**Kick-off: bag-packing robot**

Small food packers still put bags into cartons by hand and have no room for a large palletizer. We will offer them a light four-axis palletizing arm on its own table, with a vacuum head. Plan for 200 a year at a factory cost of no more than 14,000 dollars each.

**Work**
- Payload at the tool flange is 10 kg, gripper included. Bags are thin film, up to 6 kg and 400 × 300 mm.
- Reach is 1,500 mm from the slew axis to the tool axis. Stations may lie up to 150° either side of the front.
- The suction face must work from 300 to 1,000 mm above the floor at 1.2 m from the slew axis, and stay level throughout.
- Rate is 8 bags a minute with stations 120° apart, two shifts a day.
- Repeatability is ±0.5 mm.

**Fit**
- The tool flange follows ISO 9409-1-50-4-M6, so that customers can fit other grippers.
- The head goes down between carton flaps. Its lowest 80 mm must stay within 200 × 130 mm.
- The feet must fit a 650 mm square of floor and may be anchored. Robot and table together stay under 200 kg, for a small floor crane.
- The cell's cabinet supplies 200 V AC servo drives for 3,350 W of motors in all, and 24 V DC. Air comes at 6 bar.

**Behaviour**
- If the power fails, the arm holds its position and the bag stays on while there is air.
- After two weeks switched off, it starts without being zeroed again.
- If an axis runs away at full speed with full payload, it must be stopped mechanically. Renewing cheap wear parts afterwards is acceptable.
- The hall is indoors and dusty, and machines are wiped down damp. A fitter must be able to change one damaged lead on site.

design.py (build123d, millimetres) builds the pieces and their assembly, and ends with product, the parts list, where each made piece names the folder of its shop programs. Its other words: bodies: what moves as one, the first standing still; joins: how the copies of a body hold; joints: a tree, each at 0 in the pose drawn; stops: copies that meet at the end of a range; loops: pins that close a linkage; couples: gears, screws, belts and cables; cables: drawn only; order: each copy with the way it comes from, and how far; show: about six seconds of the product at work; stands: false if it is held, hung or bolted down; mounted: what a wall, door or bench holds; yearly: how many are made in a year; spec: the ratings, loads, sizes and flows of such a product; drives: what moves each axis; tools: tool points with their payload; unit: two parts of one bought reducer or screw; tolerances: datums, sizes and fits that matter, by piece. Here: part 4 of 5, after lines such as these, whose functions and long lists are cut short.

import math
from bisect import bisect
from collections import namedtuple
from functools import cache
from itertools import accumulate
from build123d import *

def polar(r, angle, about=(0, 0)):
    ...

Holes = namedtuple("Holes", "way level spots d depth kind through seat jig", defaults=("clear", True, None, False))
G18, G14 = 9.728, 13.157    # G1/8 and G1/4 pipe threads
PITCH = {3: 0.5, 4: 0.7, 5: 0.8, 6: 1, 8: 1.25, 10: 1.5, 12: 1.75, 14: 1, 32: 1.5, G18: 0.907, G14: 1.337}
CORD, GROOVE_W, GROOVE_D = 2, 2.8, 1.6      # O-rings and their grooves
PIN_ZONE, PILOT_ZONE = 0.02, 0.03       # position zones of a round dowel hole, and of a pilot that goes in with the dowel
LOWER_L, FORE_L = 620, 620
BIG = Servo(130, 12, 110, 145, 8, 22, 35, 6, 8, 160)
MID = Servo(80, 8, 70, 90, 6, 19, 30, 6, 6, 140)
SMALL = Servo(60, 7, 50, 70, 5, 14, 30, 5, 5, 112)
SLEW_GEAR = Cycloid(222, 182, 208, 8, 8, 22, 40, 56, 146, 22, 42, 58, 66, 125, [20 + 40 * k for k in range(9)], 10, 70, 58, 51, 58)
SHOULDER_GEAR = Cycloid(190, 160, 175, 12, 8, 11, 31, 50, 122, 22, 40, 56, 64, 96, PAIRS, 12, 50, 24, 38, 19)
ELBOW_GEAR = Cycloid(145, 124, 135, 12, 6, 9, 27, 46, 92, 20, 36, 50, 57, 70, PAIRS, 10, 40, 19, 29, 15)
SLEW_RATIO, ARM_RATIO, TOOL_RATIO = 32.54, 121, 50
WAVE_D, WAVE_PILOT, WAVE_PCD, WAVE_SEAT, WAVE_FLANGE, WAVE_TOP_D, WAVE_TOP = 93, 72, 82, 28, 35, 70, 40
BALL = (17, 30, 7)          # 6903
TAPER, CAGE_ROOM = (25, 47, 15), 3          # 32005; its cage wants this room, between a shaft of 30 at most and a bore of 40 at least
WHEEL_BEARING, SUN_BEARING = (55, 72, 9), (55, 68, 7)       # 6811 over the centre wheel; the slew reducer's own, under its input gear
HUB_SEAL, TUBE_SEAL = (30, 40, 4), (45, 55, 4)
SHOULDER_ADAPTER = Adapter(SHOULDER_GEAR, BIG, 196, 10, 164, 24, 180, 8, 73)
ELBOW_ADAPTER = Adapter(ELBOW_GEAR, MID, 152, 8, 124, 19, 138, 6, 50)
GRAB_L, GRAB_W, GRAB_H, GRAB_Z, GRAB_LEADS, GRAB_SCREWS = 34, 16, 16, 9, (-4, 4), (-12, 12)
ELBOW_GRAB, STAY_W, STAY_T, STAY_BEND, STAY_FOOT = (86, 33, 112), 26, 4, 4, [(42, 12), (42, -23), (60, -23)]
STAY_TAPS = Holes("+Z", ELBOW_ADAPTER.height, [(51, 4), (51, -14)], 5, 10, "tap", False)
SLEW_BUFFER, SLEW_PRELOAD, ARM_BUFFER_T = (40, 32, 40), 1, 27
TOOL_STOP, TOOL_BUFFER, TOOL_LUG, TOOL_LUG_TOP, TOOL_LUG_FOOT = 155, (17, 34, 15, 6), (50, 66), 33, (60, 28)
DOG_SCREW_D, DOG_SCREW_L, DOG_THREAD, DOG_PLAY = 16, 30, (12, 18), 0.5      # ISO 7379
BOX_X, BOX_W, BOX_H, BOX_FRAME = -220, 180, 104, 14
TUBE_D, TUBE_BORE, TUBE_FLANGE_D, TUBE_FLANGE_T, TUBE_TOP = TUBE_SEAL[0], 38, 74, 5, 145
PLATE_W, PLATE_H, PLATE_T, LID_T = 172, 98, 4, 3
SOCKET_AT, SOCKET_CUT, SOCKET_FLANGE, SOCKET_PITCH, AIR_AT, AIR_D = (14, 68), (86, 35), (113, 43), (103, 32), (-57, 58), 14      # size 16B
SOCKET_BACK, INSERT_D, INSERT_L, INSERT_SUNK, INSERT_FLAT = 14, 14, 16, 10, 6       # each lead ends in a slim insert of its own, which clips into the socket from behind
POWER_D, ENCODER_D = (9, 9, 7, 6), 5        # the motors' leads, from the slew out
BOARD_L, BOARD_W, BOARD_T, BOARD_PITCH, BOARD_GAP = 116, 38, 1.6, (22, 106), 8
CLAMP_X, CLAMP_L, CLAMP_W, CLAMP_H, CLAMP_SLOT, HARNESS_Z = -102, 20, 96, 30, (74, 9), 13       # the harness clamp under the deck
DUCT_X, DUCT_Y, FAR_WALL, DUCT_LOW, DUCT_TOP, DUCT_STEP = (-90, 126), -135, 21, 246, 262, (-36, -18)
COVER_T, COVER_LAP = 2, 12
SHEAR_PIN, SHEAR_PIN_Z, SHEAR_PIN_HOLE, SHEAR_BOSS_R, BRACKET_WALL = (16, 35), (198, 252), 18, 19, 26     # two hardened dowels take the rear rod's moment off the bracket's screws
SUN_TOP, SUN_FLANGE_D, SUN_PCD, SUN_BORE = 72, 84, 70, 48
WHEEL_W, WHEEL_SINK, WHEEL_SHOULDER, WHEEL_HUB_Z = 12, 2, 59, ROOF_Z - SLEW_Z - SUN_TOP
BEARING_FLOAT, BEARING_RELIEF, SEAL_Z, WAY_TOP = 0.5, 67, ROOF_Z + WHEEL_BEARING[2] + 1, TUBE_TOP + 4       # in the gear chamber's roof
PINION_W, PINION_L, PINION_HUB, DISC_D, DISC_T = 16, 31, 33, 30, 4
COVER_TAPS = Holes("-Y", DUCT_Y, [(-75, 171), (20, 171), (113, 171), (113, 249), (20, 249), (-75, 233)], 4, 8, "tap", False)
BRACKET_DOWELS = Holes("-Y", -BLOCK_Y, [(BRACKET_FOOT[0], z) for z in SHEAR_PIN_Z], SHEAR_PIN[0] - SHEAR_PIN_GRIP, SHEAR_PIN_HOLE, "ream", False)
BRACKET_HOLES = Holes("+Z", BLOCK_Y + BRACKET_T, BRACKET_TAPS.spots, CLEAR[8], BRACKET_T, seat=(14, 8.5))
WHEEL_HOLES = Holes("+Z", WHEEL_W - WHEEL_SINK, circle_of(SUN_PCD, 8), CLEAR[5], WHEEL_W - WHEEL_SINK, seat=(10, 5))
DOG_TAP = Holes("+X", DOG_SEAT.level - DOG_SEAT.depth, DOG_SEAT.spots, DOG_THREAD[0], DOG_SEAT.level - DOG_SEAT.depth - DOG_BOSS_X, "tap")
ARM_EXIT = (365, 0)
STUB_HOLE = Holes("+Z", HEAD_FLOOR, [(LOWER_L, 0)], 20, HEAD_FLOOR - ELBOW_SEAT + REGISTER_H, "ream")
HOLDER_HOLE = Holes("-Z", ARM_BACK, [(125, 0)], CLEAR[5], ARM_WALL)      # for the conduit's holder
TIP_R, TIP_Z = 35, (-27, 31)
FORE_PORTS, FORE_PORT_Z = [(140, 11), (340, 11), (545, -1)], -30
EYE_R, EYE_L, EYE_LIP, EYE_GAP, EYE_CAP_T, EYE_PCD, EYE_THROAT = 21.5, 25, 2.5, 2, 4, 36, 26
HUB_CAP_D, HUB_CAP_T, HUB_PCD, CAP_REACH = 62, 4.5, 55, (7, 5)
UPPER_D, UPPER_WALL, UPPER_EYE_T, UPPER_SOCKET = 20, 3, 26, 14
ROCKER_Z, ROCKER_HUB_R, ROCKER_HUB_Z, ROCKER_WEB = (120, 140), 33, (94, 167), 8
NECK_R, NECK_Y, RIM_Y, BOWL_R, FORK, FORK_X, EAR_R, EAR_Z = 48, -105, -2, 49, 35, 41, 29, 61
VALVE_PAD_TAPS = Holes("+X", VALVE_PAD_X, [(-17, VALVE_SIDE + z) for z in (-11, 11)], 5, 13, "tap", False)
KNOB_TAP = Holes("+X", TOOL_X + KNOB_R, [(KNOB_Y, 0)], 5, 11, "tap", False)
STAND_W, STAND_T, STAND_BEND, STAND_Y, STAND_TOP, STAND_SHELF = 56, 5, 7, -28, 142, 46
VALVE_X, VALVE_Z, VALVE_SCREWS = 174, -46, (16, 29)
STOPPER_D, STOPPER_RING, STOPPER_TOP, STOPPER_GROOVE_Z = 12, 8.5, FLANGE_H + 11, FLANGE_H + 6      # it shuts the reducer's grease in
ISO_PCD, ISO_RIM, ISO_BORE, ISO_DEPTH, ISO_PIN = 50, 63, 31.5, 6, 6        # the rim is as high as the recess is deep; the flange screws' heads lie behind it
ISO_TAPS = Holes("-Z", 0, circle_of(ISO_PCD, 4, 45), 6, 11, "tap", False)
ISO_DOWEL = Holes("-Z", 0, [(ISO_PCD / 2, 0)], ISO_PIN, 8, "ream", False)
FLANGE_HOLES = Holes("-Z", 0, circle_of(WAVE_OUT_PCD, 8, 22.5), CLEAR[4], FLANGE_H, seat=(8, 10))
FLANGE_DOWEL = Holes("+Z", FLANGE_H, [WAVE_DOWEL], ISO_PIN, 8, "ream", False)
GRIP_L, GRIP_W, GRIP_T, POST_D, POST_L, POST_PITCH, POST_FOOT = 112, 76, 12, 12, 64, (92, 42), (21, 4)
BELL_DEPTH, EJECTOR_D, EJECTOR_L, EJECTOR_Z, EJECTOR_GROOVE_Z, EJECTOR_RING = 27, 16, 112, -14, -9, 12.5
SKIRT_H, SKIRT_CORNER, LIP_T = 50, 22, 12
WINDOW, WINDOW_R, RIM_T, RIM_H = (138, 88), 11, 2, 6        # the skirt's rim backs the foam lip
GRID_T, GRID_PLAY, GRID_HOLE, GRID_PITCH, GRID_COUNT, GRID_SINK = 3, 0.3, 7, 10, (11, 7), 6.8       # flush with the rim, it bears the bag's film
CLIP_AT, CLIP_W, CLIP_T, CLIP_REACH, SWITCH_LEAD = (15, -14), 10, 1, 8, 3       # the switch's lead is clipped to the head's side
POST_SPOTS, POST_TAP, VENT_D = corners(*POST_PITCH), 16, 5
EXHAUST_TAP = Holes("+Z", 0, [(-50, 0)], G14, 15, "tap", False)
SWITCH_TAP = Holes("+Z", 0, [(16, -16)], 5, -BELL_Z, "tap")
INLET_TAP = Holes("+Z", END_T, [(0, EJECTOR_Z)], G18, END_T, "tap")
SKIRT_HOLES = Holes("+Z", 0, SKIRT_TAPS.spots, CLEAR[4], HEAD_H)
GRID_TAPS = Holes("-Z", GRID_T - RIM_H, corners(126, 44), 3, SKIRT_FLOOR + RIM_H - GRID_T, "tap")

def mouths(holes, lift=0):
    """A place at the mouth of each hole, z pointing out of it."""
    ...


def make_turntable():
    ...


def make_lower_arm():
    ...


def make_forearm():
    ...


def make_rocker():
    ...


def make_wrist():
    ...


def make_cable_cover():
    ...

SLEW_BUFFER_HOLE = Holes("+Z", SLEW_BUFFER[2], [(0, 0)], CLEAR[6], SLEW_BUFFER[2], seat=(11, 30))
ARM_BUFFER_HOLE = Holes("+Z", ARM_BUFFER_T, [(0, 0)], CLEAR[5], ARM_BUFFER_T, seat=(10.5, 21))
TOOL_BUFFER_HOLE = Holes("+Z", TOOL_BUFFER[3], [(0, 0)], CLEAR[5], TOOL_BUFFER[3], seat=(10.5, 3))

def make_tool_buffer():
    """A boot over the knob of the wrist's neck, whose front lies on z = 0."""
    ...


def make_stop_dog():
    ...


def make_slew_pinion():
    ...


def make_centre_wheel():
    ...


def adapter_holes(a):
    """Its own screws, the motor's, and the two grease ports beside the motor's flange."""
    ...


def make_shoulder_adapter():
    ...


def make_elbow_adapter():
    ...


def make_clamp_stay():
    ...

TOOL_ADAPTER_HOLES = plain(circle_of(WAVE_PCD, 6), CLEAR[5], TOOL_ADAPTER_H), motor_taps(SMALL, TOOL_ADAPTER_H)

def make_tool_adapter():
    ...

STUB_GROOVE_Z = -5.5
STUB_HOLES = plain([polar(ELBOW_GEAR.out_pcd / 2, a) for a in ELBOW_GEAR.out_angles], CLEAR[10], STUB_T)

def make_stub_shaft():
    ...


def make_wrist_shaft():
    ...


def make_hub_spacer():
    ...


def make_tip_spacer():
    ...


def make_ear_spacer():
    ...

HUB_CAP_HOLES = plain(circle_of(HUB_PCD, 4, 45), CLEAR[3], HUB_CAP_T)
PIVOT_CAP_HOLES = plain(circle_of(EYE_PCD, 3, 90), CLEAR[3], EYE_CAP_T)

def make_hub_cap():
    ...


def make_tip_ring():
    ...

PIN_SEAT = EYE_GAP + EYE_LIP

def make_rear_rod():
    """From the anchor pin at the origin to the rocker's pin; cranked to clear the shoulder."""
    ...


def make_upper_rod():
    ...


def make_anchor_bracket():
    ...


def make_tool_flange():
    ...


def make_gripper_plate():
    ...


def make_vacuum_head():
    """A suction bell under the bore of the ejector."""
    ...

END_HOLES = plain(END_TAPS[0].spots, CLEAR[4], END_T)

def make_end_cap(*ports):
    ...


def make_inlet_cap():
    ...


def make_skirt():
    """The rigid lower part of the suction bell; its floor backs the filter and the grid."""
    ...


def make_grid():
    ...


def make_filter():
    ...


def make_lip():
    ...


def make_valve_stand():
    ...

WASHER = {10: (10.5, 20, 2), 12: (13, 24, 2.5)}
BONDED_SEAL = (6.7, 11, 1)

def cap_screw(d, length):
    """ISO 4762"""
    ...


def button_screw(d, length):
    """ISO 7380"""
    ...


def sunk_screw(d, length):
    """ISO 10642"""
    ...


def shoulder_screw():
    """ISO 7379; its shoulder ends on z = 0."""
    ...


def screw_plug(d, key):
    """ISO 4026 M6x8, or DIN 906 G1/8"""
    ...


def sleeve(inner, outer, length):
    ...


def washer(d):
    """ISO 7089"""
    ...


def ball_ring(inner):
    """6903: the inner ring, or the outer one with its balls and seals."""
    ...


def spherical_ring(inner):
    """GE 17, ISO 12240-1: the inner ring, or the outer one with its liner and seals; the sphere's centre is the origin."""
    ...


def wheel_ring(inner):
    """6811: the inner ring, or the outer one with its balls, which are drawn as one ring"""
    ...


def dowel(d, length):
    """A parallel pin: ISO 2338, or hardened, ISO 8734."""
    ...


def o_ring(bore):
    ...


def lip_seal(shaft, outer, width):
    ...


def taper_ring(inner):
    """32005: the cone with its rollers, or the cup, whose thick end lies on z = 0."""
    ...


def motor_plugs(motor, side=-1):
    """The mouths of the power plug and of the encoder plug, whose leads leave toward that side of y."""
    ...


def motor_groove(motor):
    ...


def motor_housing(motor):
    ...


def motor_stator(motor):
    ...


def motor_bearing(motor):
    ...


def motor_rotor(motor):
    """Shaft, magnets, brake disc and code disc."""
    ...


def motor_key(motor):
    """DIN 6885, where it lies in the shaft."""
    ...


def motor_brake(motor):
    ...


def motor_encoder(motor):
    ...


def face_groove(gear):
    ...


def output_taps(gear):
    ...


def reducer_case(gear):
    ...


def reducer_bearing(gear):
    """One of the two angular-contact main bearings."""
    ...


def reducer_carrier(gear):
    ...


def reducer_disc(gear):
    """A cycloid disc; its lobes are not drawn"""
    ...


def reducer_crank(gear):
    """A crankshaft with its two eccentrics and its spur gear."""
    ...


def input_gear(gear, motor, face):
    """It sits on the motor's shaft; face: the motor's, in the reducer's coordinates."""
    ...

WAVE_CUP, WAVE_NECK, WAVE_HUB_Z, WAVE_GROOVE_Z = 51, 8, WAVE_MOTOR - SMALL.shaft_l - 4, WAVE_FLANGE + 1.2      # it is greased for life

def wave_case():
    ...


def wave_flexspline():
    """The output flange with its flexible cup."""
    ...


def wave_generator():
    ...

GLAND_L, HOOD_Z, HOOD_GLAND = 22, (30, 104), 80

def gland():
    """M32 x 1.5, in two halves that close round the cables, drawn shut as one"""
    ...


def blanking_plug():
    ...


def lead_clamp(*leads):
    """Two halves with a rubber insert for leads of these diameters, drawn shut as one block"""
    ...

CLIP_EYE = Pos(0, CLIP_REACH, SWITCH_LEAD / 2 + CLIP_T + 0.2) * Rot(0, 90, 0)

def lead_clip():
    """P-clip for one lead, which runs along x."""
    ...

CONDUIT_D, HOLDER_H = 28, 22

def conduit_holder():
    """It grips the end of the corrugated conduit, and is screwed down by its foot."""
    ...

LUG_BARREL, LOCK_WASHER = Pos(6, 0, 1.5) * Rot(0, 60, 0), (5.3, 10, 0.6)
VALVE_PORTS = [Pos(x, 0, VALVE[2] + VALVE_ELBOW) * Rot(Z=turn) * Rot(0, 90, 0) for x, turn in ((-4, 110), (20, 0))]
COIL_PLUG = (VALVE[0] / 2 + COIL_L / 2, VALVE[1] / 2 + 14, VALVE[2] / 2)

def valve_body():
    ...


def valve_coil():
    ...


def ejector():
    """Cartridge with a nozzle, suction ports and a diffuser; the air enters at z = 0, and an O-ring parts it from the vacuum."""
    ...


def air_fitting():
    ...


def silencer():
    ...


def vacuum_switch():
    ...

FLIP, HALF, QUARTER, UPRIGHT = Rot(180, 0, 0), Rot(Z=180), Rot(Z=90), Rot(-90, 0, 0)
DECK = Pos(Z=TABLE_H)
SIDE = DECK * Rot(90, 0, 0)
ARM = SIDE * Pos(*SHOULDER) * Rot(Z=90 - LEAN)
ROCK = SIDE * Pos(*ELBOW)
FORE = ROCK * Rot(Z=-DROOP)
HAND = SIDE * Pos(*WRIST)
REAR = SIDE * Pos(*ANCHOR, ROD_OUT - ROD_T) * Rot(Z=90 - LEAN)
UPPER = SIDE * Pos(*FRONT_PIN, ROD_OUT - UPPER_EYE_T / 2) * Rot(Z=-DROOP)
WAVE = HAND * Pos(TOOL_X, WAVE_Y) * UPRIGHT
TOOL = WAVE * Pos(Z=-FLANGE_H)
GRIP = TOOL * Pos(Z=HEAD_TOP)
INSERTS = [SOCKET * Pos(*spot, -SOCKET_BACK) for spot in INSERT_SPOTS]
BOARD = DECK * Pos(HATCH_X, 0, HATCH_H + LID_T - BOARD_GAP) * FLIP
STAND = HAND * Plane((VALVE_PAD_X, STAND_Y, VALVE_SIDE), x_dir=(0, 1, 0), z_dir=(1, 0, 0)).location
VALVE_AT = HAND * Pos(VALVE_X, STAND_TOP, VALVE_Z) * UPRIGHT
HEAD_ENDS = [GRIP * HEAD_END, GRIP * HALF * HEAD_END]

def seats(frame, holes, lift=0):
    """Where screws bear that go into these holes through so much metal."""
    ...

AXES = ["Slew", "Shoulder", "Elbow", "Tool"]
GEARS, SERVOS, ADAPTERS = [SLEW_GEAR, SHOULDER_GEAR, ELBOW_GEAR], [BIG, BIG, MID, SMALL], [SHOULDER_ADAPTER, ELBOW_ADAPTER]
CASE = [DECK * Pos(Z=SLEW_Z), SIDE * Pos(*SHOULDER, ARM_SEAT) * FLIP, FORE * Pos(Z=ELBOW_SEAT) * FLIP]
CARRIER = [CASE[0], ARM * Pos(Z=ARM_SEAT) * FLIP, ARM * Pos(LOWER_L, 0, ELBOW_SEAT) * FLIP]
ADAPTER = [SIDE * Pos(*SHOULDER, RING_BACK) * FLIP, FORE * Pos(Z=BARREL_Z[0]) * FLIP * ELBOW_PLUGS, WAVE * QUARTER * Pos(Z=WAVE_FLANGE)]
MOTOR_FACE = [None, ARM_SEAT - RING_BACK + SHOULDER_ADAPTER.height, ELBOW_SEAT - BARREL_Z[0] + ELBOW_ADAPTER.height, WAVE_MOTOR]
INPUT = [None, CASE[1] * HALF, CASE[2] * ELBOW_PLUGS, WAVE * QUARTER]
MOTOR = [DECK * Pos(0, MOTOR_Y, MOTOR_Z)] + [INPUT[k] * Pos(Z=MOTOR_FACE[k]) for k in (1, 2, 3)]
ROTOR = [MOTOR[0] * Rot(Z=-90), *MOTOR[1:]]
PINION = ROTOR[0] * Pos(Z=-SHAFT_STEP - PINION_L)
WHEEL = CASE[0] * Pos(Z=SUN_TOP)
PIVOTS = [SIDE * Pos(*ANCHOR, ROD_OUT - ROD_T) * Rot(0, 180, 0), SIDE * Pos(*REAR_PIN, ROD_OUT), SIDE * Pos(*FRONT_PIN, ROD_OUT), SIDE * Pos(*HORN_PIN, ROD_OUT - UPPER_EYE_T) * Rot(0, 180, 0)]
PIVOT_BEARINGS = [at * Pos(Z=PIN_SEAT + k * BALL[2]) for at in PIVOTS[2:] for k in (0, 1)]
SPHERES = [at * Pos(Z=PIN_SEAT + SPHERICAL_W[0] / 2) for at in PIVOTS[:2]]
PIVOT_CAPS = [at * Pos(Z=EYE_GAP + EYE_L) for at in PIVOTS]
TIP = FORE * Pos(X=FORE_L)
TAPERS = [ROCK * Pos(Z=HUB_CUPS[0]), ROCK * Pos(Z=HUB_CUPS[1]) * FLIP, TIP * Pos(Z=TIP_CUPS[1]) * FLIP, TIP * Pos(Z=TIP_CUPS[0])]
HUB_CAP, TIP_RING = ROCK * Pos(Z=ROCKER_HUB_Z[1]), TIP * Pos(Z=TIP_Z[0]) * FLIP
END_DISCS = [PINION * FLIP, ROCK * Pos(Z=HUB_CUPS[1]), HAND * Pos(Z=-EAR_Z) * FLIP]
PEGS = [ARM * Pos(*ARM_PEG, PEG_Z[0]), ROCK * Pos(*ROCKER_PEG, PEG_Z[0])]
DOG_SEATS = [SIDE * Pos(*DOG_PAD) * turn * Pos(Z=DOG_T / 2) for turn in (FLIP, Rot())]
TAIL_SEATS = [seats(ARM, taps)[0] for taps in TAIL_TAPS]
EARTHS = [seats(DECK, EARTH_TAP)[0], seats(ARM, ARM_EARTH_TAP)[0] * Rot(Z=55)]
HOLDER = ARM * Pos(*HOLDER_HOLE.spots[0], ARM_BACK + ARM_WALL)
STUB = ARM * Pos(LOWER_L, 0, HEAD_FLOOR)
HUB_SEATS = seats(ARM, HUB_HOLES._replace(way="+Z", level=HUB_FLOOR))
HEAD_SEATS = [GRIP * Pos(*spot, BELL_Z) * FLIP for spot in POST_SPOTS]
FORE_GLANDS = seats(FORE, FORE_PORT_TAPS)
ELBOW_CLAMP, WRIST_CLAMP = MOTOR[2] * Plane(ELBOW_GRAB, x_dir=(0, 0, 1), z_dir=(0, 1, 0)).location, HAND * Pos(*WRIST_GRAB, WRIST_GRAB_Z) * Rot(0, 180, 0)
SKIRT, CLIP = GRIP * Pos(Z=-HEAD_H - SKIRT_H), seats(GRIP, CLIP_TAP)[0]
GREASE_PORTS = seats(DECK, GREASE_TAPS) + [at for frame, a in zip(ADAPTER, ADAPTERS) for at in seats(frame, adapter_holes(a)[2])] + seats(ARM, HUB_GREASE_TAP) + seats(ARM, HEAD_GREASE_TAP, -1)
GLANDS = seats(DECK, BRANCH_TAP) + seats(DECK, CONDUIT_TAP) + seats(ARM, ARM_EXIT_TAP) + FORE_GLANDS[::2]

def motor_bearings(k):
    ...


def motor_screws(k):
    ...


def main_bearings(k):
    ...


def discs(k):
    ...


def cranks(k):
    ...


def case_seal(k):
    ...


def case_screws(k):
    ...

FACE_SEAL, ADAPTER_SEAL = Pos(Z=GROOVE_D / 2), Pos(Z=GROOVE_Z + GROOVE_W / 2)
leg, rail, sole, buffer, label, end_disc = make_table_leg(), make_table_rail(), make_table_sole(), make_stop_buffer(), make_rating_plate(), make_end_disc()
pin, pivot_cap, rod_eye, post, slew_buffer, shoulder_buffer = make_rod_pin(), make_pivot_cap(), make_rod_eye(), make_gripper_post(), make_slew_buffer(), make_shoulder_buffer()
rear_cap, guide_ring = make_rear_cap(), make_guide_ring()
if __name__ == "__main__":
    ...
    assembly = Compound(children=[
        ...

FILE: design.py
        WHEEL * make_centre_wheel(),  # Centre wheel-1
        *[at * cap_screw(5, 10) for at in seats(WHEEL, WHEEL_HOLES, -WHEEL_HOLES.seat[1])],  # Wheel screw
        WHEEL * Pos(Z=WHEEL_HUB_Z) * wheel_ring(inner=True),  # Wheel bearing inner ring-1
        WHEEL * Pos(Z=WHEEL_HUB_Z) * wheel_ring(inner=False),  # Wheel bearing outer ring-1
        PINION * make_slew_pinion(),  # Slew pinion-1
        *[at * end_disc for at in END_DISCS],  # End disc
        *[at * Pos(Z=DISC_T) * button_screw(8, 20) for at in END_DISCS],  # End screw
        MOTOR[0] * motor_housing(BIG),  # Slew motor housing-1
        MOTOR[0] * motor_stator(BIG),  # Slew stator-1
        *[at * motor_bearing(BIG) for at in motor_bearings(0)],  # Slew motor bearing
        ROTOR[0] * motor_rotor(BIG),  # Slew rotor-1
        ROTOR[0] * motor_key(BIG),  # Slew key-1
        MOTOR[0] * motor_brake(BIG),  # Slew brake-1
        MOTOR[0] * motor_encoder(BIG),  # Slew encoder-1
        MOTOR[0] * FACE_SEAL * o_ring(motor_groove(BIG) + 1),  # Slew motor seal-1
        *[at * cap_screw(8, 25) for at in motor_screws(0)],  # Slew motor screw

        DECK * make_turntable(),  # Turntable-1
        DECK * Pos(Z=SEAL_Z + TUBE_SEAL[2]) * FLIP * lip_seal(*TUBE_SEAL),  # Tube seal-1
        SIDE * make_stop_dog(),  # Stop dog-1
        seats(DECK, DOG_TAP)[0] * shoulder_screw(),  # Dog screw-1
        *[at * slew_buffer for at in DOG_SEATS],  # Slew buffer
        *[at * Pos(Z=SLEW_BUFFER[2] - SLEW_BUFFER_HOLE.seat[1]) * button_screw(6, 20) for at in DOG_SEATS],  # Slew buffer screw
        *[at * screw_plug(6, 3) for at in GREASE_PORTS],  # Grease plug
        SIDE * Pos(Z=-DUCT_Y) * make_cable_cover(),  # Cable cover-1
        *[at * button_screw(4, 8) for at in seats(DECK, COVER_TAPS, COVER_T)],  # Cover screw
        *[at * gland() for at in GLANDS],  # Gland
        SIDE * make_anchor_bracket(),  # Anchor bracket-1
        *[at * dowel(*SHEAR_PIN) for at in seats(DECK, BRACKET_DOWELS, -BRACKET_DOWELS.depth)],  # Bracket dowel
        *[at * cap_screw(8, 30) for at in seats(SIDE, BRACKET_HOLES, -BRACKET_HOLES.seat[1])],  # Bracket screw

        CASE[1] * reducer_case(SHOULDER_GEAR),  # Shoulder case-1
        CARRIER[1] * reducer_carrier(SHOULDER_GEAR),  # Shoulder carrier-1
        *[at * reducer_bearing(SHOULDER_GEAR) for at in main_bearings(1)],  # Shoulder main bearing
        *[at * reducer_disc(SHOULDER_GEAR) for at in discs(1)],  # Shoulder disc
        *[at * reducer_crank(SHOULDER_GEAR) for at in cranks(1)],  # Shoulder crank
        INPUT[1] * input_gear(SHOULDER_GEAR, BIG, MOTOR_FACE[1]),  # Shoulder input gear-1
        INPUT[1] * Pos(Z=SHOULDER_GEAR.length - 2) * FLIP * cap_screw(8, 30),  # Shoulder input screw-1
        case_seal(1) * o_ring(SHOULDER_GEAR.pilot - 2 * CORD),  # Shoulder case seal-1
        ADAPTER[0] * ADAPTER_SEAL * o_ring(SHOULDER_GEAR.pilot - 2 * CORD),  # Shoulder case seal-2
        CARRIER[1] * FACE_SEAL * o_ring(face_groove(SHOULDER_GEAR) + 1),  # Shoulder face seal-1
        *[at * cap_screw(8, 35) for at in case_screws(1)],  # Shoulder case screw
        ADAPTER[0] * make_shoulder_adapter(),  # Shoulder adapter-1
        *[at * cap_screw(8, 25) for at in seats(ADAPTER[0], adapter_holes(SHOULDER_ADAPTER)[0])],  # Shoulder adapter screw
        MOTOR[1] * motor_housing(BIG),  # Shoulder motor housing-1
        MOTOR[1] * motor_stator(BIG),  # Shoulder stator-1
        *[at * motor_bearing(BIG) for at in motor_bearings(1)],  # Shoulder motor bearing
        ROTOR[1] * motor_rotor(BIG),  # Shoulder rotor-1
        ROTOR[1] * motor_key(BIG),  # Shoulder key-1
        MOTOR[1] * motor_brake(BIG),  # Shoulder brake-1
        MOTOR[1] * motor_encoder(BIG),  # Shoulder encoder-1
        MOTOR[1] * FACE_SEAL * o_ring(motor_groove(BIG) + 1),  # Shoulder motor seal-1
        *[at * cap_screw(8, 25) for at in motor_screws(1)],  # Shoulder motor screw

        ARM * make_lower_arm(),  # Lower arm-1
        *[at * washer(12) for at in HUB_SEATS],  # Hub washer
        *[at * Pos(Z=WASHER[12][2]) * cap_screw(12, 40) for at in HUB_SEATS],  # Hub screw
        *[at * shoulder_buffer for at in TAIL_SEATS],  # Shoulder buffer
        *[at * Pos(Z=ARM_BUFFER_T - ARM_BUFFER_HOLE.seat[1]) * button_screw(5, 16) for at in TAIL_SEATS],  # Shoulder buffer screw
        *[at * buffer for at in PEGS],  # Stop buffer
        HOLDER * conduit_holder(),  # Conduit holder-1
        seats(ARM, HOLDER_HOLE)[0] * button_screw(5, 12),  # Holder screw-1
        STUB * make_stub_shaft(),  # Stub shaft-1
        STUB * Pos(Z=STUB_GROOVE_Z + GROOVE_W / 2) * o_ring(STUB_HOLE.d - 2 * CORD),  # Stub O-ring-1
        *[at * cap_screw(10, 45) for at in seats(STUB, STUB_HOLES)],  # Stub screw

        CASE[2] * reducer_case(ELBOW_GEAR),  # Elbow case-1
        CARRIER[2] * reducer_carrier(ELBOW_GEAR),  # Elbow carrier-1
        *[at * reducer_bearing(ELBOW_GEAR) for at in main_bearings(2)],  # Elbow main bearing
        *[at * reducer_disc(ELBOW_GEAR) for at in discs(2)],  # Elbow disc
        *[at * reducer_crank(ELBOW_GEAR) for at in cranks(2)],  # Elbow crank
        INPUT[2] * input_gear(ELBOW_GEAR, MID, MOTOR_FACE[2]),  # Elbow input gear-1
        INPUT[2] * Pos(Z=ELBOW_GEAR.length - 2) * FLIP * cap_screw(6, 25),  # Elbow input screw-1
        case_seal(2) * o_ring(ELBOW_GEAR.pilot - 2 * CORD),  # Elbow case seal-1
        ADAPTER[1] * ADAPTER_SEAL * o_ring(ELBOW_GEAR.pilot - 2 * CORD),  # Elbow case seal-2
        CARRIER[2] * FACE_SEAL * o_ring(face_groove(ELBOW_GEAR) + 1),  # Elbow face seal-1
        *[at * cap_screw(6, 30) for at in case_screws(2)],  # Elbow case screw
        ADAPTER[1] * make_elbow_adapter(),  # Elbow adapter-1
        *[at * cap_screw(6, 20) for at in seats(ADAPTER[1], adapter_holes(ELBOW_ADAPTER)[0])],  # Elbow adapter screw
        MOTOR[2] * motor_housing(MID),  # Elbow motor housing-1
        MOTOR[2] * motor_stator(MID),  # Elbow stator-1
        *[at * motor_bearing(MID) for at in motor_bearings(2)],  # Elbow motor bearing
        ROTOR[2] * motor_rotor(MID),  # Elbow rotor-1
        ROTOR[2] * motor_key(MID),  # Elbow key-1
        MOTOR[2] * motor_brake(MID),  # Elbow brake-1
        MOTOR[2] * motor_encoder(MID),  # Elbow encoder-1
        MOTOR[2] * FACE_SEAL * o_ring(motor_groove(MID) + 1),  # Elbow motor seal-1
        *[at * cap_screw(6, 20) for at in motor_screws(2)],  # Elbow motor screw
        MOTOR[2] * make_clamp_stay(),  # Clamp stay-1
        *[at * button_screw(5, 12) for at in seats(ADAPTER[1], STAY_TAPS, STAY_T)],  # Stay screw
        ELBOW_CLAMP * lead_clamp(POWER_D[2], ENCODER_D),  # Elbow clamp-1
        WRIST_CLAMP * lead_clamp(POWER_D[3], ENCODER_D),  # Wrist clamp-1
        *[at * Pos(x, 0, GRAB_H) * cap_screw(4, 25) for at in (ELBOW_CLAMP, WRIST_CLAMP) for x in GRAB_SCREWS],  # Lead clamp screw
        FORE * make_forearm(),  # Forearm-1
        FORE_GLANDS[1] * blanking_plug(),  # Blanking plug-1

        ROCK * make_rocker(),  # Rocker-1
        *[at * taper_ring(inner=True) for at in TAPERS],  # Bearing cone
        *[at * taper_ring(inner=False) for at in TAPERS],  # Bearing cup
        *[at * lip_seal(*HUB_SEAL) for at in (ROCK * Pos(Z=ROCKER_HUB_Z[0]), TIP * Pos(Z=TIP_Z[1]) * FLIP, TIP_RING * Pos(Z=HUB_CAP_T) * FLIP)],  # Pivot seal
        TAPERS[0] * Pos(Z=TAPER[2]) * make_hub_spacer(),  # Hub spacer-1
        HUB_CAP * make_hub_cap(),  # Hub cap-1
        *[at * button_screw(3, 10) for cap in (HUB_CAP, TIP_RING) for at in seats(cap, HUB_CAP_HOLES)],  # Hub cap screw
        REAR * make_rear_rod(),  # Rear rod-1
        UPPER * Pos(X=UPPER_SOCKET) * Rot(0, 90, 0) * make_upper_rod(),  # Upper rod-1
        UPPER * rod_eye,  # Rod eye-1
        UPPER * Pos(X=FORE_L) * Rot(0, 180, 0) * rod_eye,  # Rod eye-2
        *[at * pin for at in PIVOTS],  # Rod pin
        *[at * ball_ring(inner=True) for at in PIVOT_BEARINGS],  # Inner ring
        *[at * ball_ring(inner=False) for at in PIVOT_BEARINGS],  # Outer ring
        *[at * spherical_ring(inner=True) for at in SPHERES],  # Spherical inner ring
        *[at * spherical_ring(inner=False) for at in SPHERES],  # Spherical outer ring
        *[at * Pos(Z=EYE_GAP) * guide_ring for at in PIVOTS[:2]],  # Guide ring
        *[at * Pos(Z=PIN_SEAT + 2 * BALL[2]) * washer(10) for at in PIVOTS],  # Pin washer
        *[at * Pos(Z=PIN_SEAT + 2 * BALL[2] + WASHER[10][2]) * button_screw(10, 40) for at in PIVOTS],  # Pin screw
        *[at * rear_cap for at in PIVOT_CAPS[:2]],  # Rear cap
        *[at * pivot_cap for at in PIVOT_CAPS[2:]],  # Pivot cap
        *[at * button_screw(3, 10) for cap in PIVOT_CAPS for at in seats(cap, PIVOT_CAP_HOLES)],  # Pivot cap screw

        HAND * make_wrist(),  # Wrist-1
        seats(HAND, KNOB_TAP)[0] * make_tool_buffer(),  # Tool buffer-1
        seats(HAND, KNOB_TAP, TOOL_BUFFER[3] - TOOL_BUFFER_HOLE.seat[1])[0] * button_screw(5, 12),  # Tool buffer screw-1
        HAND * make_wrist_shaft(),  # Wrist shaft-1
        TAPERS[2] * Pos(Z=TAPER[2]) * make_tip_spacer(),  # Tip spacer-1
        HAND * Pos(Z=-FORK) * make_ear_spacer(),  # Ear spacer-1
        TIP_RING * make_tip_ring(),  # Tip ring-1
        INPUT[3] * wave_case(),  # Circular spline-1
        WAVE * Pos(Z=WAVE_GROOVE_Z + GROOVE_W / 2) * o_ring(WAVE_TOP_D - 2 * CORD),  # Tool case seal-1
        WAVE * wave_flexspline(),  # Flexspline-1
        INPUT[3] * wave_generator(),  # Wave generator-1
        WAVE * Pos(Z=WAVE_HUB_Z) * FLIP * cap_screw(5, 12),  # Tool input screw-1
        ADAPTER[2] * make_tool_adapter(),  # Tool adapter-1
        *[at * cap_screw(5, 40) for at in seats(ADAPTER[2], TOOL_ADAPTER_HOLES[0])],  # Tool adapter screw
        MOTOR[3] * motor_housing(SMALL),  # Tool motor housing-1
        MOTOR[3] * motor_stator(SMALL),  # Tool stator-1
        *[at * motor_bearing(SMALL) for at in motor_bearings(3)],  # Tool motor bearing
        ROTOR[3] * motor_rotor(SMALL),  # Tool rotor-1
        ROTOR[3] * motor_key(SMALL),  # Tool key-1
        MOTOR[3] * motor_brake(SMALL),  # Tool brake-1
        MOTOR[3] * motor_encoder(SMALL),  # Tool encoder-1
        MOTOR[3] * FACE_SEAL * o_ring(motor_groove(SMALL) + 1),  # Tool motor seal-1
        *[at * cap_screw(5, 16) for at in motor_screws(3)],  # Tool motor screw
        STAND * make_valve_stand(),  # Valve stand-1
        *[at * button_screw(5, 16) for at in seats(HAND, VALVE_PAD_TAPS, STAND_T)],  # Stand screw
        VALVE_AT * valve_body(),  # Valve-1
        VALVE_AT * valve_coil(),  # Valve coil-1
        *[VALVE_AT * Pos(x, 0, -STAND_T) * FLIP * cap_screw(4, 12) for x in VALVE_SCREWS],  # Valve screw

        TOOL * make_tool_flange(),  # Tool flange-1
        TOOL * Pos(Z=STOPPER_GROOVE_Z + GROOVE_W / 2) * o_ring(STOPPER_RING),  # Flange O-ring-1
        *[at * cap_screw(4, 25) for at in seats(TOOL, FLANGE_HOLES, -FLANGE_HOLES.seat[1])],  # Flange screw
        *[at * dowel(ISO_PIN, 14) for holes in (FLANGE_DOWEL, ISO_DOWEL) for at in seats(TOOL, holes, -holes.depth)],  # Flange dowel
        TOOL * make_gripper_plate(),  # Gripper plate-1
        *[at * cap_screw(6, 20) for at in seats(TOOL, ISO_TAPS, GRIP_T)],  # Gripper screw
        *[GRIP * Pos(*spot) * post for spot in POST_SPOTS],  # Gripper post
        *[TOOL * Pos(*spot) * cap_screw(6, 25) for spot in POST_SPOTS],  # Post screw
        GRIP * make_vacuum_head(),  # Vacuum head-1
        *[at * sleeve(*BONDED_SEAL) for at in HEAD_SEATS],  # Bonded seal
        *[at * Pos(Z=BONDED_SEAL[2]) * cap_screw(6, 40) for at in HEAD_SEATS],  # Head screw
        HEAD_ENDS[0] * make_inlet_cap(),  # Inlet cap-1
        HEAD_ENDS[1] * make_end_cap(),  # End cap-1

        *[at * button_screw(4, 16) for end in HEAD_ENDS for at in seats(end, END_HOLES)],  # End cap screw
        HEAD_ENDS[0] * Pos(0, EJECTOR_Z) * ejector(),  # Ejector-1
        HEAD_ENDS[0] * Pos(0, EJECTOR_Z, EJECTOR_GROOVE_Z + GROOVE_W / 2) * o_ring(EJECTOR_RING),  # Ejector O-ring-1
        HEAD_ENDS[0] * Pos(0, EJECTOR_Z, -GROOVE_D / 2) * o_ring(EJECTOR_D),  # Inlet O-ring-1
        seats(HEAD_ENDS[0], INLET_TAP)[0] * air_fitting(),  # Air fitting-1
        seats(GRIP, EXHAUST_TAP)[0] * silencer(),  # Silencer-1
        seats(GRIP, SWITCH_TAP)[0] * vacuum_switch(),  # Vacuum switch-1
        CLIP * lead_clip(),  # Lead clip-1
        CLIP * Pos(Z=CLIP_T) * button_screw(4, 8),  # Clip screw-1
        SKIRT * make_skirt(),  # Skirt-1
        *[at * cap_screw(4, 60) for at in seats(GRIP, SKIRT_HOLES)],  # Skirt screw
        SKIRT * Pos(Z=GRID_TAPS.level) * make_filter(),  # Filter-1
        SKIRT * Pos(Z=-RIM_H) * make_grid(),  # Grid-1
        *[at * sunk_screw(3, 8) for at in seats(SKIRT, GRID_TAPS, GRID_T)],  # Grid screw
        SKIRT * Pos(Z=-LIP_T) * make_lip(),  # Lip-1
    ])


# ---------------------------------------------------------------- the product
ORANGE, RED, BLACK, GREY, SILVER = "#ee8a1e paint", "#b8323a paint", "black paint", "#b4bdb4 paint", "aluminium"
NEAR, FAR, ABOVE, BELOW, FRONT, BACK = [0, -1, 0], [0, 1, 0], [0, 0, 1], [0, 0, -1], [1, 0, 0], [-1, 0, 0]


def each(name, last, first=1):
    return [f"{name}-{k}" for k in range(first, last + 1)]


def one(*names):
    return [name if name[-1].isdigit() else name + "-1" for name in names]


def point(frame, *at):
    return [round(v, 3) for v in (frame * Pos(*at)).position]


def made(material, finish, *names):
    return {name: {"folder": name.lower().replace(" ", "_"), "material": material, "finish": finish} for name in names}


def stock(item, *names, **more):
    return {name: {"bought": item, **more} for name in names}


def unit(item, parts):
    """A bought unit; parts: name, then material, finish, grams and threads."""
    return {name: {"bought": item, "material": material, "finish": finish, "grams": grams, **({"threads": threads} if threads else {})} for name, (material, finish, grams, *threads) in parts.items()}


def thread(d, start, end, male=False):
    return {"male": male, "d": d, "pitch": PITCH[d], "from": list(start), "to": list(end)}


def tapped(holes):
    return [thread(holes.d, point(at, 0, 0, 0), point(at, 0, 0, -holes.depth)) for at in mouths(holes)]


def pinned(*sets, pilots=()):
    """The close positions of these dowel holes, and of the pilots that go in with them: diameter and z."""
    holes = [{"at": point(at, 0, 0, -each_set.depth / 2), "d": each_set.d, "size": "H7", "position": PIN_ZONE} for each_set in sets for at in mouths(each_set)]
    return {"features": holes + [{"at": [0, 0, z], "d": d, "position": PILOT_ZONE} for d, z in pilots]}


def stub(d, length):
    return thread(d, (0, 0, 0), (0, 0, -length), male=True)


def servo(axis, motor, watts, grams, finish=BLACK):
    end = thread(motor.end_screw, (0, 0, -motor.shaft_l), (0, 0, 2.5 * motor.end_screw - motor.shaft_l))
    shares = {"motor housing": ("aluminium", finish, 0.17), "stator": ("steel", "copper", 0.38), "motor bearing": ("steel", "steel", 0.015), "rotor": ("steel", "steel", 0.21, end),
              "key": ("steel", "steel", (motor.key - 1) / grams), "brake": ("steel", finish, 0.17), "encoder": ("PA6", "black plastic", 0.038)}
    return unit(f"AC servo motor 200 V {watts} W, flange {motor.flange}, with 24 V brake, thermal protector and absolute encoder, for the {axis.lower()}",
                {f"{axis} {part}": (material, look, round(share * grams), *threads) for part, (material, look, share, *threads) in shares.items()})


def cycloid(axis, gear, size, ratio, grams, *input_threads):
    """grams: of each part; only the hollow reducer has the last."""
    parts = {"case": [ORANGE], "carrier": ["steel", *tapped(output_taps(gear))], "main bearing": ["steel"], "disc": ["steel"], "crank": ["steel"], "input gear": ["steel", *input_threads], "input bearing": ["steel"]}
    return unit(f"cycloidal reducer {size}, {ratio} to 1, with main bearings", {f"{axis} {part}": ("steel", look, mass, *threads) for (part, (look, *threads)), mass in zip(parts.items(), grams)})


def motor_fixed(axis):
    return one(*(f"{axis} {part}" for part in ("motor housing", "stator", "motor bearing-1", "motor bearing-2", "brake", "encoder")))


def motor_mounted(axis):
    return motor_fixed(axis) + one(f"{axis} motor seal") + each(f"{axis} motor screw", 4)


def motor_turning(axis):
    return one(f"{axis} rotor", f"{axis} key")


def gear_case(axis):
    return one(f"{axis} case") + each(f"{axis} main bearing", 2)


def gear_output(axis):
    return one(f"{axis} carrier") + each(f"{axis} disc", 2) + each(f"{axis} crank", 3)


def gear_mounted(axis, gear):
    """The case's side of a shoulder or elbow drive."""
    return gear_case(axis) + each(f"{axis} case seal", 2) + each(f"{axis} case screw", gear.count) + one(f"{axis} adapter") + each(f"{axis} adapter screw", 6) + motor_mounted(axis)


def pivot_bearings(k):
    """The bearings of a rod pivot, each as its outer and its inner ring."""
    return [[f"Spherical outer ring-{k}", f"Spherical inner ring-{k}"]] if k <= 2 else [[f"Outer ring-{n}", f"Inner ring-{n}"] for n in (2 * k - 5, 2 * k - 4)]


def eye_cap(k):
    return f"Rear cap-{k}" if k <= 2 else f"Pivot cap-{k - 2}"


def pivot_pin(k):
    return one(f"Rod pin-{k}", f"Pin washer-{k}", f"Pin screw-{k}") + [inner for _, inner in pivot_bearings(k)]


def pivot_eye(k):
    return [eye_cap(k), *(outer for outer, _ in pivot_bearings(k)), *each("Pivot cap screw", 3 * k, 3 * k - 2)]


def buffers(axis):
    return each(f"{axis} buffer", 2) + each(f"{axis} buffer screw", 2)


def earth_set(k):
    return one(f"Earth lug-{k}", f"Toothed washer-{k}", f"Earth screw-{k}")


def hinge(name, on, moves, frame, axis, **more):
    return {"name": name, "type": "hinge", "on": on, "moves": moves, "at": point(frame, 0, 0, 0), "axis": axis, **more}


def put(copies, way=None, travel=60):
    return {"put": one(copies) if isinstance(copies, str) else copies, **({"from": way, "travel": travel} if way else {})}


def fit(name, steps, way, travel):
    """A group that is built aside and then put in."""
    return [{"group": name, "steps": steps}, put(["@" + name], way, travel)]


def fit_motor(axis, way, *more):
    back = [-v for v in way]
    steps = [put(motor_fixed(axis) + motor_turning(axis)), put(f"{axis} motor seal", back), *more]
    return [*fit(f"{axis.lower()} motor", steps, way, 200), put(each(f"{axis} motor screw", 4), way, 190)]


def fit_arm_drive(axis, gear, pin, plugs, *more):
    """A reducer from the rods' side, its adapter and motor from the other; more: what goes on the adapter before the motor."""
    # The input gear is sold with the reducer and listed with it; the fitter screws it to the motor's shaft first, and it comes out with the motor
    # The dowel is pressed in on the bench, where the reducer is held by its carrier, clamped on three posts that stand between the cranks' gears.
    reducer = [put(gear_output(axis) + gear_case(axis) + one(f"{axis} input gear")), put(pin, NEAR), put(f"{axis} case seal-1", FAR), put(f"{axis} face seal", NEAR)]
    adapter = [put(f"{axis} adapter"), put(f"{axis} case seal-2", NEAR), put(plugs, FAR)]
    return [*fit(f"{axis.lower()} reducer", reducer, NEAR, 200), put(each(f"{axis} case screw", gear.count), NEAR, 140), *fit(f"{axis.lower()} adapter", adapter, FAR, 160),
            put(each(f"{axis} adapter screw", 6), FAR, 160), *more, *fit_motor(axis, FAR), put(f"{axis} input screw", NEAR, 180)]


def fit_bearings(k, way):
    return [put(rings, way) for rings in pivot_bearings(k)]


def fit_taper(k, way):
    return put([f"Bearing cup-{k}", f"Bearing cone-{k}"], way, 80)


def close_pivot(k, way):
    return [put(f"Pin washer-{k}", way), put(f"Pin screw-{k}", way), put(eye_cap(k), way), put(each("Pivot cap screw", 3 * k, 3 * k - 2), way, 20)]


def fit_pin(k):
    """A pin of the rocker goes in from the cap's side, with its bearings on it."""
    return [*fit(f"rod pin {k}", [put(f"Rod pin-{k}"), *fit_bearings(k, NEAR)], NEAR, 50), *close_pivot(k, NEAR)]


def fit_clamp(name, frame, last):
    way = point(Location((0, 0, 0), frame.orientation), 0, 0, 1)
    return [put(name, way, 30), put(each("Lead clamp screw", last, last - 1), way, 40)]


def fit_buffers(axis, *ways):
    return [put(f"{axis} {name}-{k}", way, 40) for k, way in enumerate(ways, 1) for name in ("buffer", "buffer screw")]


# ---- The harness. A stop of a bundle: body, frame, point, heading, the radius on which its cables lie, and the way in which it is pressed flat.
Stop = namedtuple("Stop", "body frame at heading spread flat", defaults=(0, None))


def cable(d, finish, *legs):
    """A leg: the stops of a bundle, and the angle at which this cable lies in it."""
    points, across, before = [], Vector(0, 1, 0), Vector(1, 0, 0)
    for stops, angle in legs:
        for stop in stops:
            origin = Vector(point(stop.frame, 0, 0, 0))
            heading = (Vector(point(stop.frame, *stop.heading)) - origin).normalized()
            across, before = (across - (before + heading) * (across.dot(heading) / max(1 + before.dot(heading), 0.01))).normalized(), heading
            shift = across.rotate(Axis((0, 0, 0), heading), angle) * stop.spread
            if stop.flat:
                flat = Vector(point(stop.frame, *stop.flat)) - origin
                shift -= flat * shift.dot(flat)
            points.append([stop.body, [round(v, 1) for v in Vector(point(stop.frame, *stop.at)) + shift], [round(v, 3) for v in heading]])
    return {"d": d, "finish": finish, "through": points}


X, Y, Z = Vector(1, 0, 0), Vector(0, 1, 0), Vector(0, 0, 1)
SOCKET_X, IN_TUBE, IN_GLAND, IN_FOREARM = BOX_X - PLATE_T + SOCKET_BACK, 12, 7, 6
# The leads that go up through the slew axis: diameter, lane in the harness clamp, place round the tube, insert in the socket.
Lead = namedtuple("Lead", "d lane angle insert", defaults=(None,))
POWER = [Lead(d, *place) for d, place in zip(POWER_D, ((-2.5, -10, 3), (-23, -56, 0), (10.5, 31, 5), (28.5, 64, 8)))]
ENCODER = [Lead(ENCODER_D, *place) for place in ((-15.5, -133, 1), (-10, -159, 2), (17, 153, 6), (22.5, 127, 7))]
AIR, SIGNAL, EARTH = Lead(8, -32, -99.5), Lead(4, 4.5, 177, 4), Lead(3.5, 34, 96)
TO_BRANCH = [Stop("turntable", DECK, (12, -50, 197), (0.25, -0.95, 0.15), IN_GLAND), Stop("turntable", DECK, (54, -90, 202), X, IN_GLAND),
             Stop("turntable", GLANDS[0], (0, 0, -58), Z, IN_GLAND), Stop("turntable", GLANDS[0], (0, 0, GLAND_L), Z, IN_GLAND)]
TO_SLEW = [Stop("turntable", DECK, (132, 112, 196), (0.1, 1, 0), IN_GLAND), Stop("turntable", DECK, (109, 152, 234), (-0.62, 0, 0.78), IN_GLAND)]
TO_CONDUIT = [Stop("turntable", DECK, (22, -46, 222), (0.45, -0.8, 0.4), IN_GLAND), Stop("turntable", GLANDS[1], (0, 0, -40), Z, IN_GLAND)]
CONDUIT = [Stop("turntable", GLANDS[1], (0, 0, GLAND_L), Z, IN_GLAND), Stop("turntable", DECK, (272, -106, 210), (1, -0.25, 0), IN_GLAND), Stop("turntable", DECK, (336, -150, 272), (0.05, -0.35, 1), IN_GLAND),
           Stop("lower arm", ARM, (0, -76, 166), (0.58, 0.76, -0.3), IN_GLAND), Stop("lower arm", ARM, (62, -14, 108), (0.85, 0.35, -0.35), IN_GLAND), Stop("lower arm", HOLDER, (-8, 0, HOLDER_H), X, IN_GLAND),
           Stop("lower arm", HOLDER, (8, 0, HOLDER_H), X, IN_GLAND)]
UP_THE_ARM = [Stop("lower arm", ARM, (ARM_EXIT[0] - 36, 0, 103), X, IN_GLAND), Stop("lower arm", GLANDS[2], (0, 0, -1), Z, IN_GLAND)]
WRAP = [Stop("lower arm", GLANDS[2], (0, 0, GLAND_L), Z, IN_GLAND), Stop("lower arm", DECK, (142, 48, 714), (-0.2, 1, -0.05), IN_GLAND), Stop("lower arm", DECK, (166, 108, 772), (0.5, 0.15, 0.85), IN_GLAND)]
TO_ELBOW = [Stop("forearm", DECK, (246, 128, 838), (0.2, 0.95, 0.2), 4), Stop("forearm", DECK, (190, 176, 838), (-1, -0.05, 0), 4)]
OVER_ELBOW = [Stop("lower arm", DECK, (250, 160, 815), (0.85, 0.4, 0.3), IN_FOREARM), Stop("forearm", DECK, (305, 150, 895), (0.15, -0.45, 1), IN_FOREARM)]
THROUGH_FOREARM = [Stop("forearm", FORE_GLANDS[0], (0, 0, GLAND_L), -Z, IN_FOREARM), Stop("forearm", FORE_GLANDS[0], (0, 0, 0), -Z, IN_FOREARM), Stop("forearm", FORE, (FORE_PORTS[0][0] + 38, 11, 8), X, IN_FOREARM),
                   Stop("forearm", FORE, (FORE_PORTS[2][0] - 38, 0, 8), X, IN_FOREARM), Stop("forearm", FORE_GLANDS[2], (0, 0, 0), Z, IN_FOREARM), Stop("forearm", FORE_GLANDS[2], (0, 0, GLAND_L), Z, IN_FOREARM)]
UNDER_TIP = [Stop("forearm", HAND, (-34, -14, -84), (0.3, -0.95, -0.05), 3), Stop("wrist", HAND, (18, -62, -84), (1, 0, 0.1), 3)]
OVER_TIP = [Stop("forearm", HAND, (-4, 72, -108), (0.75, 0.55, -0.35), 3.5), Stop("wrist", HAND, (114, 150, -142), (0.65, 0.55, 0.4), 3.5)]
TO_VALVE, VALVE_OUT = [Stop("wrist", VALVE_AT * VALVE_PORTS[0], (0, 0, 14), -Z)], [Stop("wrist", VALVE_AT * VALVE_PORTS[1], (0, 0, 14), Z)]
TO_COIL, COIL_OUT = ([Stop("wrist", VALVE_AT * Pos(*COIL_PLUG), (x, 0, 0), X)] for x in (-14, 14))
HANGING = [Stop("wrist", HAND, (322, 128, -96), (0.3, -1, -0.5), 2.5), Stop("wrist", HAND, (346, -34, -168), (0, -1, 0), 2.5), Stop("tool", GRIP, (208, 72, 22), (-0.45, -0.8, -0.6), 2.5)]
TO_HEAD = [Stop("tool", seats(HEAD_ENDS[0], INLET_TAP)[0], (0, 0, 20), -Z)]
TO_SWITCH = [Stop("tool", GRIP, (112, -34, 10), (-0.85, -0.5, -0.1)), Stop("tool", GRIP, (60, -60, 2), (-1, -0.15, -0.25)), *(Stop("tool", CLIP * CLIP_EYE, (0, 0, end * CLIP_W / 2), -Z) for end in (1, -1)),
             Stop("tool", GRIP, (-30, -54, 26), (0, 0.3, 1)), Stop("tool", GRIP, (-6, -28, 52), (0.85, 0.5, 0)), Stop("tool", seats(GRIP, SWITCH_TAP)[0], (0, 0, 26), -Z)]
BOARD_PLUGS = [(0, y) for y in (24, 31, 38, 45)]
BATTERY_X, BATTERY_Z, BATTERY_BEND, BATTERY_ENTRY = -185, 100, 11, 4       # the battery leads' way over the inserts, and how far above its encoder lead each enters one
SERVICE_LOOP = [Stop("base", DECK, (-150, -46, 84), (0.1, -1, 0), 2), Stop("base", DECK, (-168, -68, 86), -X, 2), Stop("base", DECK, (BATTERY_X, -40, BATTERY_Z), Y, 2)]       # the lid can be lifted and laid aside
EARTH_CONTACTS = [(SOCKET_X, SOCKET_AT[0] + 37, SOCKET_AT[1] + z) for z in (12, 5)]
TO_EARTH = [Stop("base", DECK, EARTH_CONTACTS[0], X), Stop("base", DECK, (-176, 32, 86), (0.6, -0.8, 0)), Stop("base", EARTHS[0] * LUG_BARREL, (0, 0, 11), -Z)]
TO_ARM_EARTH = [Stop("lower arm", ARM, (160, 20, 102), Y), Stop("lower arm", ARM, (133, 42, 100), -X), Stop("lower arm", ARM, (10, 64, 94), -X), Stop("lower arm", EARTHS[1] * LUG_BARREL, (0, 0, 11), -Z)]


def insert_back(lead):
    return point(DECK.inverse() * INSERTS[lead.insert], 0, 0, -INSERT_L)


def from_base(lead, start=None):
    """From the socket through the harness clamp and up the lined tube. It lies loose from the clamp to its gland, 0.46 m or more, and twists over that whole length."""
    (x, y), bend = polar(IN_TUBE, lead.angle), 4.4 * lead.d
    low = HARNESS_Z - 3 - x / 2
    level = [start or insert_back(lead), *((CLAMP_X + end * CLAMP_L / 2, lead.lane, HARNESS_Z) for end in (-1, 1)), (x - bend, (3 * y + lead.lane) / 4, low)]
    return [*(Stop("base", DECK, at, X) for at in level), Stop("base", DECK, (x, y, low + bend), Z), Stop("turntable", DECK, (x, y, TUBE_TOP), Z)], 0


def up_the_arm(place):
    return TO_CONDUIT + CONDUIT + UP_THE_ARM + WRAP, 60 * place - 105


def through_forearm(place):
    return OVER_ELBOW + THROUGH_FOREARM, 90 * place


def to_motor(k, plug, body, side=-1):
    return [Stop(body, MOTOR[k], motor_plugs(SERVOS[k], side)[plug], -side * Y)], 0


def through_clamp(body, clamp, plug, way):
    return [Stop(body, clamp, (GRAB_LEADS[plug], end * GRAB_W / 2, GRAB_Z), way * Y) for end in (-way, way)], 0


def motor_cables(plug, leads):
    """The power cables (plug 0), with their earth and brake cores, or the encoder cables (plug 1)."""
    ways = [[(TO_BRANCH + TO_SLEW, 180 + 90 * plug), to_motor(0, plug, "turntable", 1)],
            [(TO_BRANCH, 90 * plug), to_motor(1, plug, "turntable")],
            [up_the_arm(plug), (TO_ELBOW, 180 * plug), through_clamp("forearm", ELBOW_CLAMP, plug, -1), to_motor(2, plug, "forearm", 1)],
            [up_the_arm(4 - plug), through_forearm(plug), (UNDER_TIP, 180 * plug), through_clamp("wrist", WRIST_CLAMP, plug, 1), to_motor(3, plug, "wrist", 1)]]
    return [cable(lead.d, "black rubber", from_base(lead), *way) for lead, way in zip(leads, ways)]


def middle(stops):
    return [stop._replace(spread=0) for stop in stops], 0


def sheath(d, stops):
    """Slit conduit or wrap round a bundle."""
    return cable(d, "black plastic", middle(stops))


def battery_lead(k):
    """A twin tail of an encoder lead: it is crimped to that lead's two battery cores in its insert, and plugs into the board."""
    x, y, z = insert_back(ENCODER[k])
    drop = [Stop("base", DECK, (BATTERY_X, y - BATTERY_BEND, BATTERY_Z), Y, 2), Stop("base", DECK, (BATTERY_X, y, BATTERY_Z - BATTERY_BEND), -Z), Stop("base", DECK, (x, y, z + BATTERY_ENTRY), -X)]
    return cable(2, "red plastic", ([Stop("base", BOARD, (*BOARD_PLUGS[k], BOARD_T), Z), *SERVICE_LOOP, *drop], 90 * k))


product = {
    "name": "Four-axis palletizing robot with table and vacuum head",
    "yearly": 200,
    "pieces": {
        **made("mild steel S235", GREY, "Table top", "Table leg", "Table rail", "Table sole"),
        **made("ductile iron", ORANGE, "Base", "Turntable"),
        **made("aluminium A356", ORANGE, "Lower arm", "Forearm", "Rocker", "Wrist"),      # solution-treated and aged to T6 before they are machined
        **made("structural steel S355", ORANGE, "Anchor bracket", "Rear rod", "Upper rod", "Rod eye", "Stop dog"),
        **made("mild steel S235", BLACK, "Connector plate", "Clamp stay"),
        **made("steel DC01", BLACK, "Cable cover"),
        **made("aluminium 5052-H32", SILVER, "Hatch lid", "Rating plate", "Valve stand", "Grid"),
        **made("FR4", "green plastic", "Battery board"),
        **made("TPU", "black plastic", "Slew buffer", "Shoulder buffer", "Stop buffer", "Tool buffer"),
        **made("acetal (POM)", "white plastic", "Tube liner"),
        **made("acetal (POM)", "black plastic", "Guide ring"),
        **made("steel C45", "blackened steel", "Cable tube", "End disc", "Hub spacer", "Tip spacer", "Ear spacer"),
        **made("case-hardening steel 16MnCr5", "steel", "Slew pinion", "Centre wheel"),
        **made("alloy steel 42CrMo4", ORANGE, "Stub shaft", "Wrist shaft"),
        **made("alloy steel 42CrMo4", "steel", "Rod pin"),
        **made("aluminium 6061-T6", ORANGE, "Shoulder adapter", "Elbow adapter", "Tip ring"),
        **made("aluminium 6061-T6", "black anodised", "Hub cap", "Pivot cap", "Rear cap"),
        **made("aluminium 7075-T6", "black anodised", "Tool flange"),
        **made("aluminium 6061-T6", SILVER, "Tool adapter", "Gripper plate", "Gripper post", "Vacuum head"),
        **made("aluminium 6061-T6", RED, "End cap", "Inlet cap", "Skirt"),
        **made("foam", "black rubber", "Lip"),      # closed-cell EPDM
        **made("felt", "white plastic", "Filter"),      # polyester needle felt

        **servo("Slew", BIG, 1200, 7000), **servo("Shoulder", BIG, 1200, 7000), **servo("Elbow", MID, 750, 3200), **servo("Tool", SMALL, 200, 1300, SILVER),
        **cycloid("Slew", SLEW_GEAR, "50C", SLEW_RATIO, (5100, 5300, 330, 1160, 180, 620, 60), *tapped(Holes("+Z", SUN_TOP, WHEEL_HOLES.spots, 5, SUN_TOP - SLEW_GEAR.gears_to))),
        **cycloid("Shoulder", SHOULDER_GEAR, "40E", ARM_RATIO, (3200, 3400, 240, 720, 200, 180)), **cycloid("Elbow", ELBOW_GEAR, "20E", ARM_RATIO, (1560, 1600, 180, 345, 120, 130)),
        **unit(f"strain wave reducer size 20, {TOOL_RATIO} to 1, with crossed-roller bearing",
               {"Circular spline": ("steel", "steel", 560), "Flexspline": ("steel", "steel", 280, *tapped(Holes("-Z", 0, FLANGE_HOLES.spots, 4, WAVE_NECK - 0.5))), "Wave generator": ("steel", "steel", 140)}),
        **unit("taper roller bearing 32005", {"Bearing cone": ("steel", "steel", 75), "Bearing cup": ("steel", "steel", 35)}),
        **unit("deep-groove ball bearing 6811, %d x %d x %d" % WHEEL_BEARING, {"Wheel bearing inner ring": ("steel", "steel", 30), "Wheel bearing outer ring": ("steel", "steel", 53)}),
        **stock("BEARING 6903", "Inner ring", "Outer ring"),
        **unit("spherical plain bearing GE 17 UK-2RS, sealed and maintenance-free, 17 x 30 x 14", {"Spherical inner ring": ("steel", "steel", 19), "Spherical outer ring": ("steel", "steel", 19)}),
        **unit("rotary shaft seal %d x %d x %d" % TUBE_SEAL, {"Tube seal": ("rubber NBR", "black rubber", 6)}),
        **unit("rotary shaft seal %d x %d x %d" % HUB_SEAL, {"Pivot seal": ("rubber NBR", "black rubber", 4)}),
        **{f"{axis} case seal": {"bought": f"ORING {gear.pilot - 2 * CORD}x{CORD}"} for axis, gear in zip(AXES, GEARS)},
        **{f"{axis} face seal": {"bought": f"ORING {face_groove(gear) + 1}x{CORD}"} for axis, gear in zip(AXES, GEARS)},
        **{f"{axis} motor seal": {"bought": f"ORING {motor_groove(motor) + 1}x{CORD}"} for axis, motor in zip(AXES, SERVOS)},
        **stock(f"ORING {TUBE_D - 2 * CORD}x{CORD}", "Tube O-ring"), **stock(f"ORING {EJECTOR_D}x{CORD}", "Inlet O-ring"), **stock(f"ORING {STUB_HOLE.d - 2 * CORD}x{CORD}", "Stub O-ring"),
        **stock(f"ORING {EJECTOR_RING}x{CORD}", "Ejector O-ring"), **stock(f"ORING {WAVE_TOP_D - 2 * CORD}x{CORD}", "Tool case seal"), **stock(f"ORING {STOPPER_RING}x{CORD}", "Flange O-ring"),
        **unit("bonded seal M6, 6.7 x 11 x 1", {"Bonded seal": ("steel", "steel", 0.5)}),
        **unit("shoulder screw ISO 7379 16 x 30, M12", {"Dog screw": ("steel", "blackened steel", 98, stub(*DOG_THREAD))}),
        **unit("hardened dowel pin ISO 8734 %d x %d" % SHEAR_PIN, {"Bracket dowel": ("steel", "steel", 55)}),
        **unit("screw plug DIN 906 G1/8", {"Drain plug": ("steel", "steel", 4, stub(G18, 8))}),
        **unit("split cable clamp for two leads, 7 and 5", {"Elbow clamp": ("PA6", "black plastic", 8)}), **unit("split cable clamp for two leads, 6 and 5", {"Wrist clamp": ("PA6", "black plastic", 8)}),
        **unit("P-clip for 3 mm cable, M4", {"Lead clip": ("PA6", "black plastic", 0.3)}),
        **unit("split cable clamp with foam jaws, 74 wide", {"Harness clamp": ("PA6", "black plastic", 48)}),
        **unit("holder for 28 mm corrugated conduit, M5", {"Conduit holder": ("PA6", "black plastic", 9, thread(5, (0, 0, 0), (0, 0, 7)))}),
        **unit("toothed lock washer DIN 6797 A 5.3", {"Toothed washer": ("steel", "steel", 0.2)}),
        **unit("ring terminal M5, 2.5 mm2", {"Earth lug": ("copper", "nickel", 1.5)}),
        **unit("heavy-duty connector 16B, 400 V 16 A, with a keyed crimp insert for each lead",
               {"Socket": ("aluminium", "light grey paint", 215), "Hood": ("aluminium", "grey paint", 330), "Lead insert": ("PA6", "grey plastic", 5)}),
        **unit("split cable gland M32 x 1.5 with slit multiple insert", {"Gland": ("PA6", "black plastic", 22, stub(32, 8))}),
        **unit("blanking plug M32 x 1.5", {"Blanking plug": ("PA6", ORANGE, 10, stub(32, 8))}),
        **unit("push-in bulkhead union for 8 mm tube, M14 x 1", {"Air union": ("brass", "nickel", 28, stub(AIR_D, 16))}),
        **unit("3/2 solenoid valve 24 V 3 W, 8 bar, normally open, with push-in fittings",
               {"Valve": ("aluminium", SILVER, 140, *tapped(Holes("-Z", 0, [(x, 0) for x in VALVE_SCREWS], 4, 10))), "Valve coil": ("PA6", "#1c2440 plastic", 80)}),
        **unit("ejector cartridge 16 mm, 6 bar", {"Ejector": ("PA6", "black plastic", 14)}),
        **unit("push-in fitting G1/8 for 8 mm tube", {"Air fitting": ("brass", "nickel", 16, stub(G18, 7))}),
        **unit("silencer G1/4", {"Silencer": ("brass", "nickel", 14, stub(G14, 8))}),
        **unit("vacuum switch 24 V, M5", {"Vacuum switch": ("PA6", "black plastic", 12, stub(5, 5))}),

        **stock("ISO4017 M12x80", "Foot bolt"), **stock("ISO4032 M12", "Foot nut"), **stock("ISO7089 M12", "Foot washer"),
        **stock("ISO7089 M12", "Hub washer", finish=ORANGE), **stock("ISO7089 M10", "Pin washer"), **stock("ISO4035 M14x1", "Union nut"),
        **stock("ISO4762 M12x40", "Hub screw", finish=ORANGE), **stock("ISO4762 M10x45", "Stub screw", finish=ORANGE), **stock("ISO4762 M10x30", "Deck screw"),
        **stock("ISO4762 M8x35", "Shoulder case screw", finish=ORANGE), **stock("ISO4762 M8x30", "Slew case screw", "Bracket screw", "Shoulder input screw"),
        **stock("ISO4762 M8x25", "Slew motor screw", "Shoulder motor screw", "Shoulder adapter screw"),
        **stock("ISO4762 M6x40", "Head screw"), **stock("ISO4762 M6x30", "Elbow case screw", finish=ORANGE), **stock("ISO4762 M6x25", "Elbow input screw", "Post screw"),
        **stock("ISO4762 M6x20", "Elbow adapter screw", "Elbow motor screw", "Gripper screw"),
        **stock("ISO4762 M5x40", "Tool adapter screw"), **stock("ISO4762 M5x16", "Tool motor screw"), **stock("ISO4762 M5x12", "Tube screw", "Tool input screw"), **stock("ISO4762 M5x10", "Wheel screw"),
        **stock("ISO4762 M4x60", "Skirt screw"), **stock("ISO4762 M4x25", "Flange screw", "Lead clamp screw"), **stock("ISO4762 M4x12", "Valve screw"), **stock("ISO4762 M4x8", "Socket screw"),
        **stock("ISO7380 M10x40", "Pin screw", finish=ORANGE), **stock("ISO7380 M8x20", "End screw"), **stock("ISO7380 M6x20", "Slew buffer screw"), **stock("ISO7380 M5x40", "Clamp screw"),
        **stock("ISO7380 M5x16", "Stand screw", "Shoulder buffer screw"), **stock("ISO7380 M5x12", "Plate screw", "Holder screw", "Stay screw", "Tool buffer screw"), **stock("ISO7380 M5x10", "Earth screw"),
        **stock("ISO7380 M4x16", "End cap screw"), **stock("ISO7380 M4x10", "Hatch screw"), **stock("ISO7380 M4x8", "Cover screw", "Clip screw", finish="blackened steel"),
        **stock("ISO7380 M3x10", "Hub cap screw", "Pivot cap screw", finish="blackened steel"), **stock("ISO7380 M3x6", "Board screw"),
        **stock("ISO10642 M3x8", "Grid screw"), **stock("ISO4026 M6x8", "Grease plug"), **stock("STANDOFF M3x8", "Standoff"),
        **stock("ISO2338 8x20", "Carrier dowel", "Foot dowel"), **stock("ISO2338 6x14", "Flange dowel"),
    },
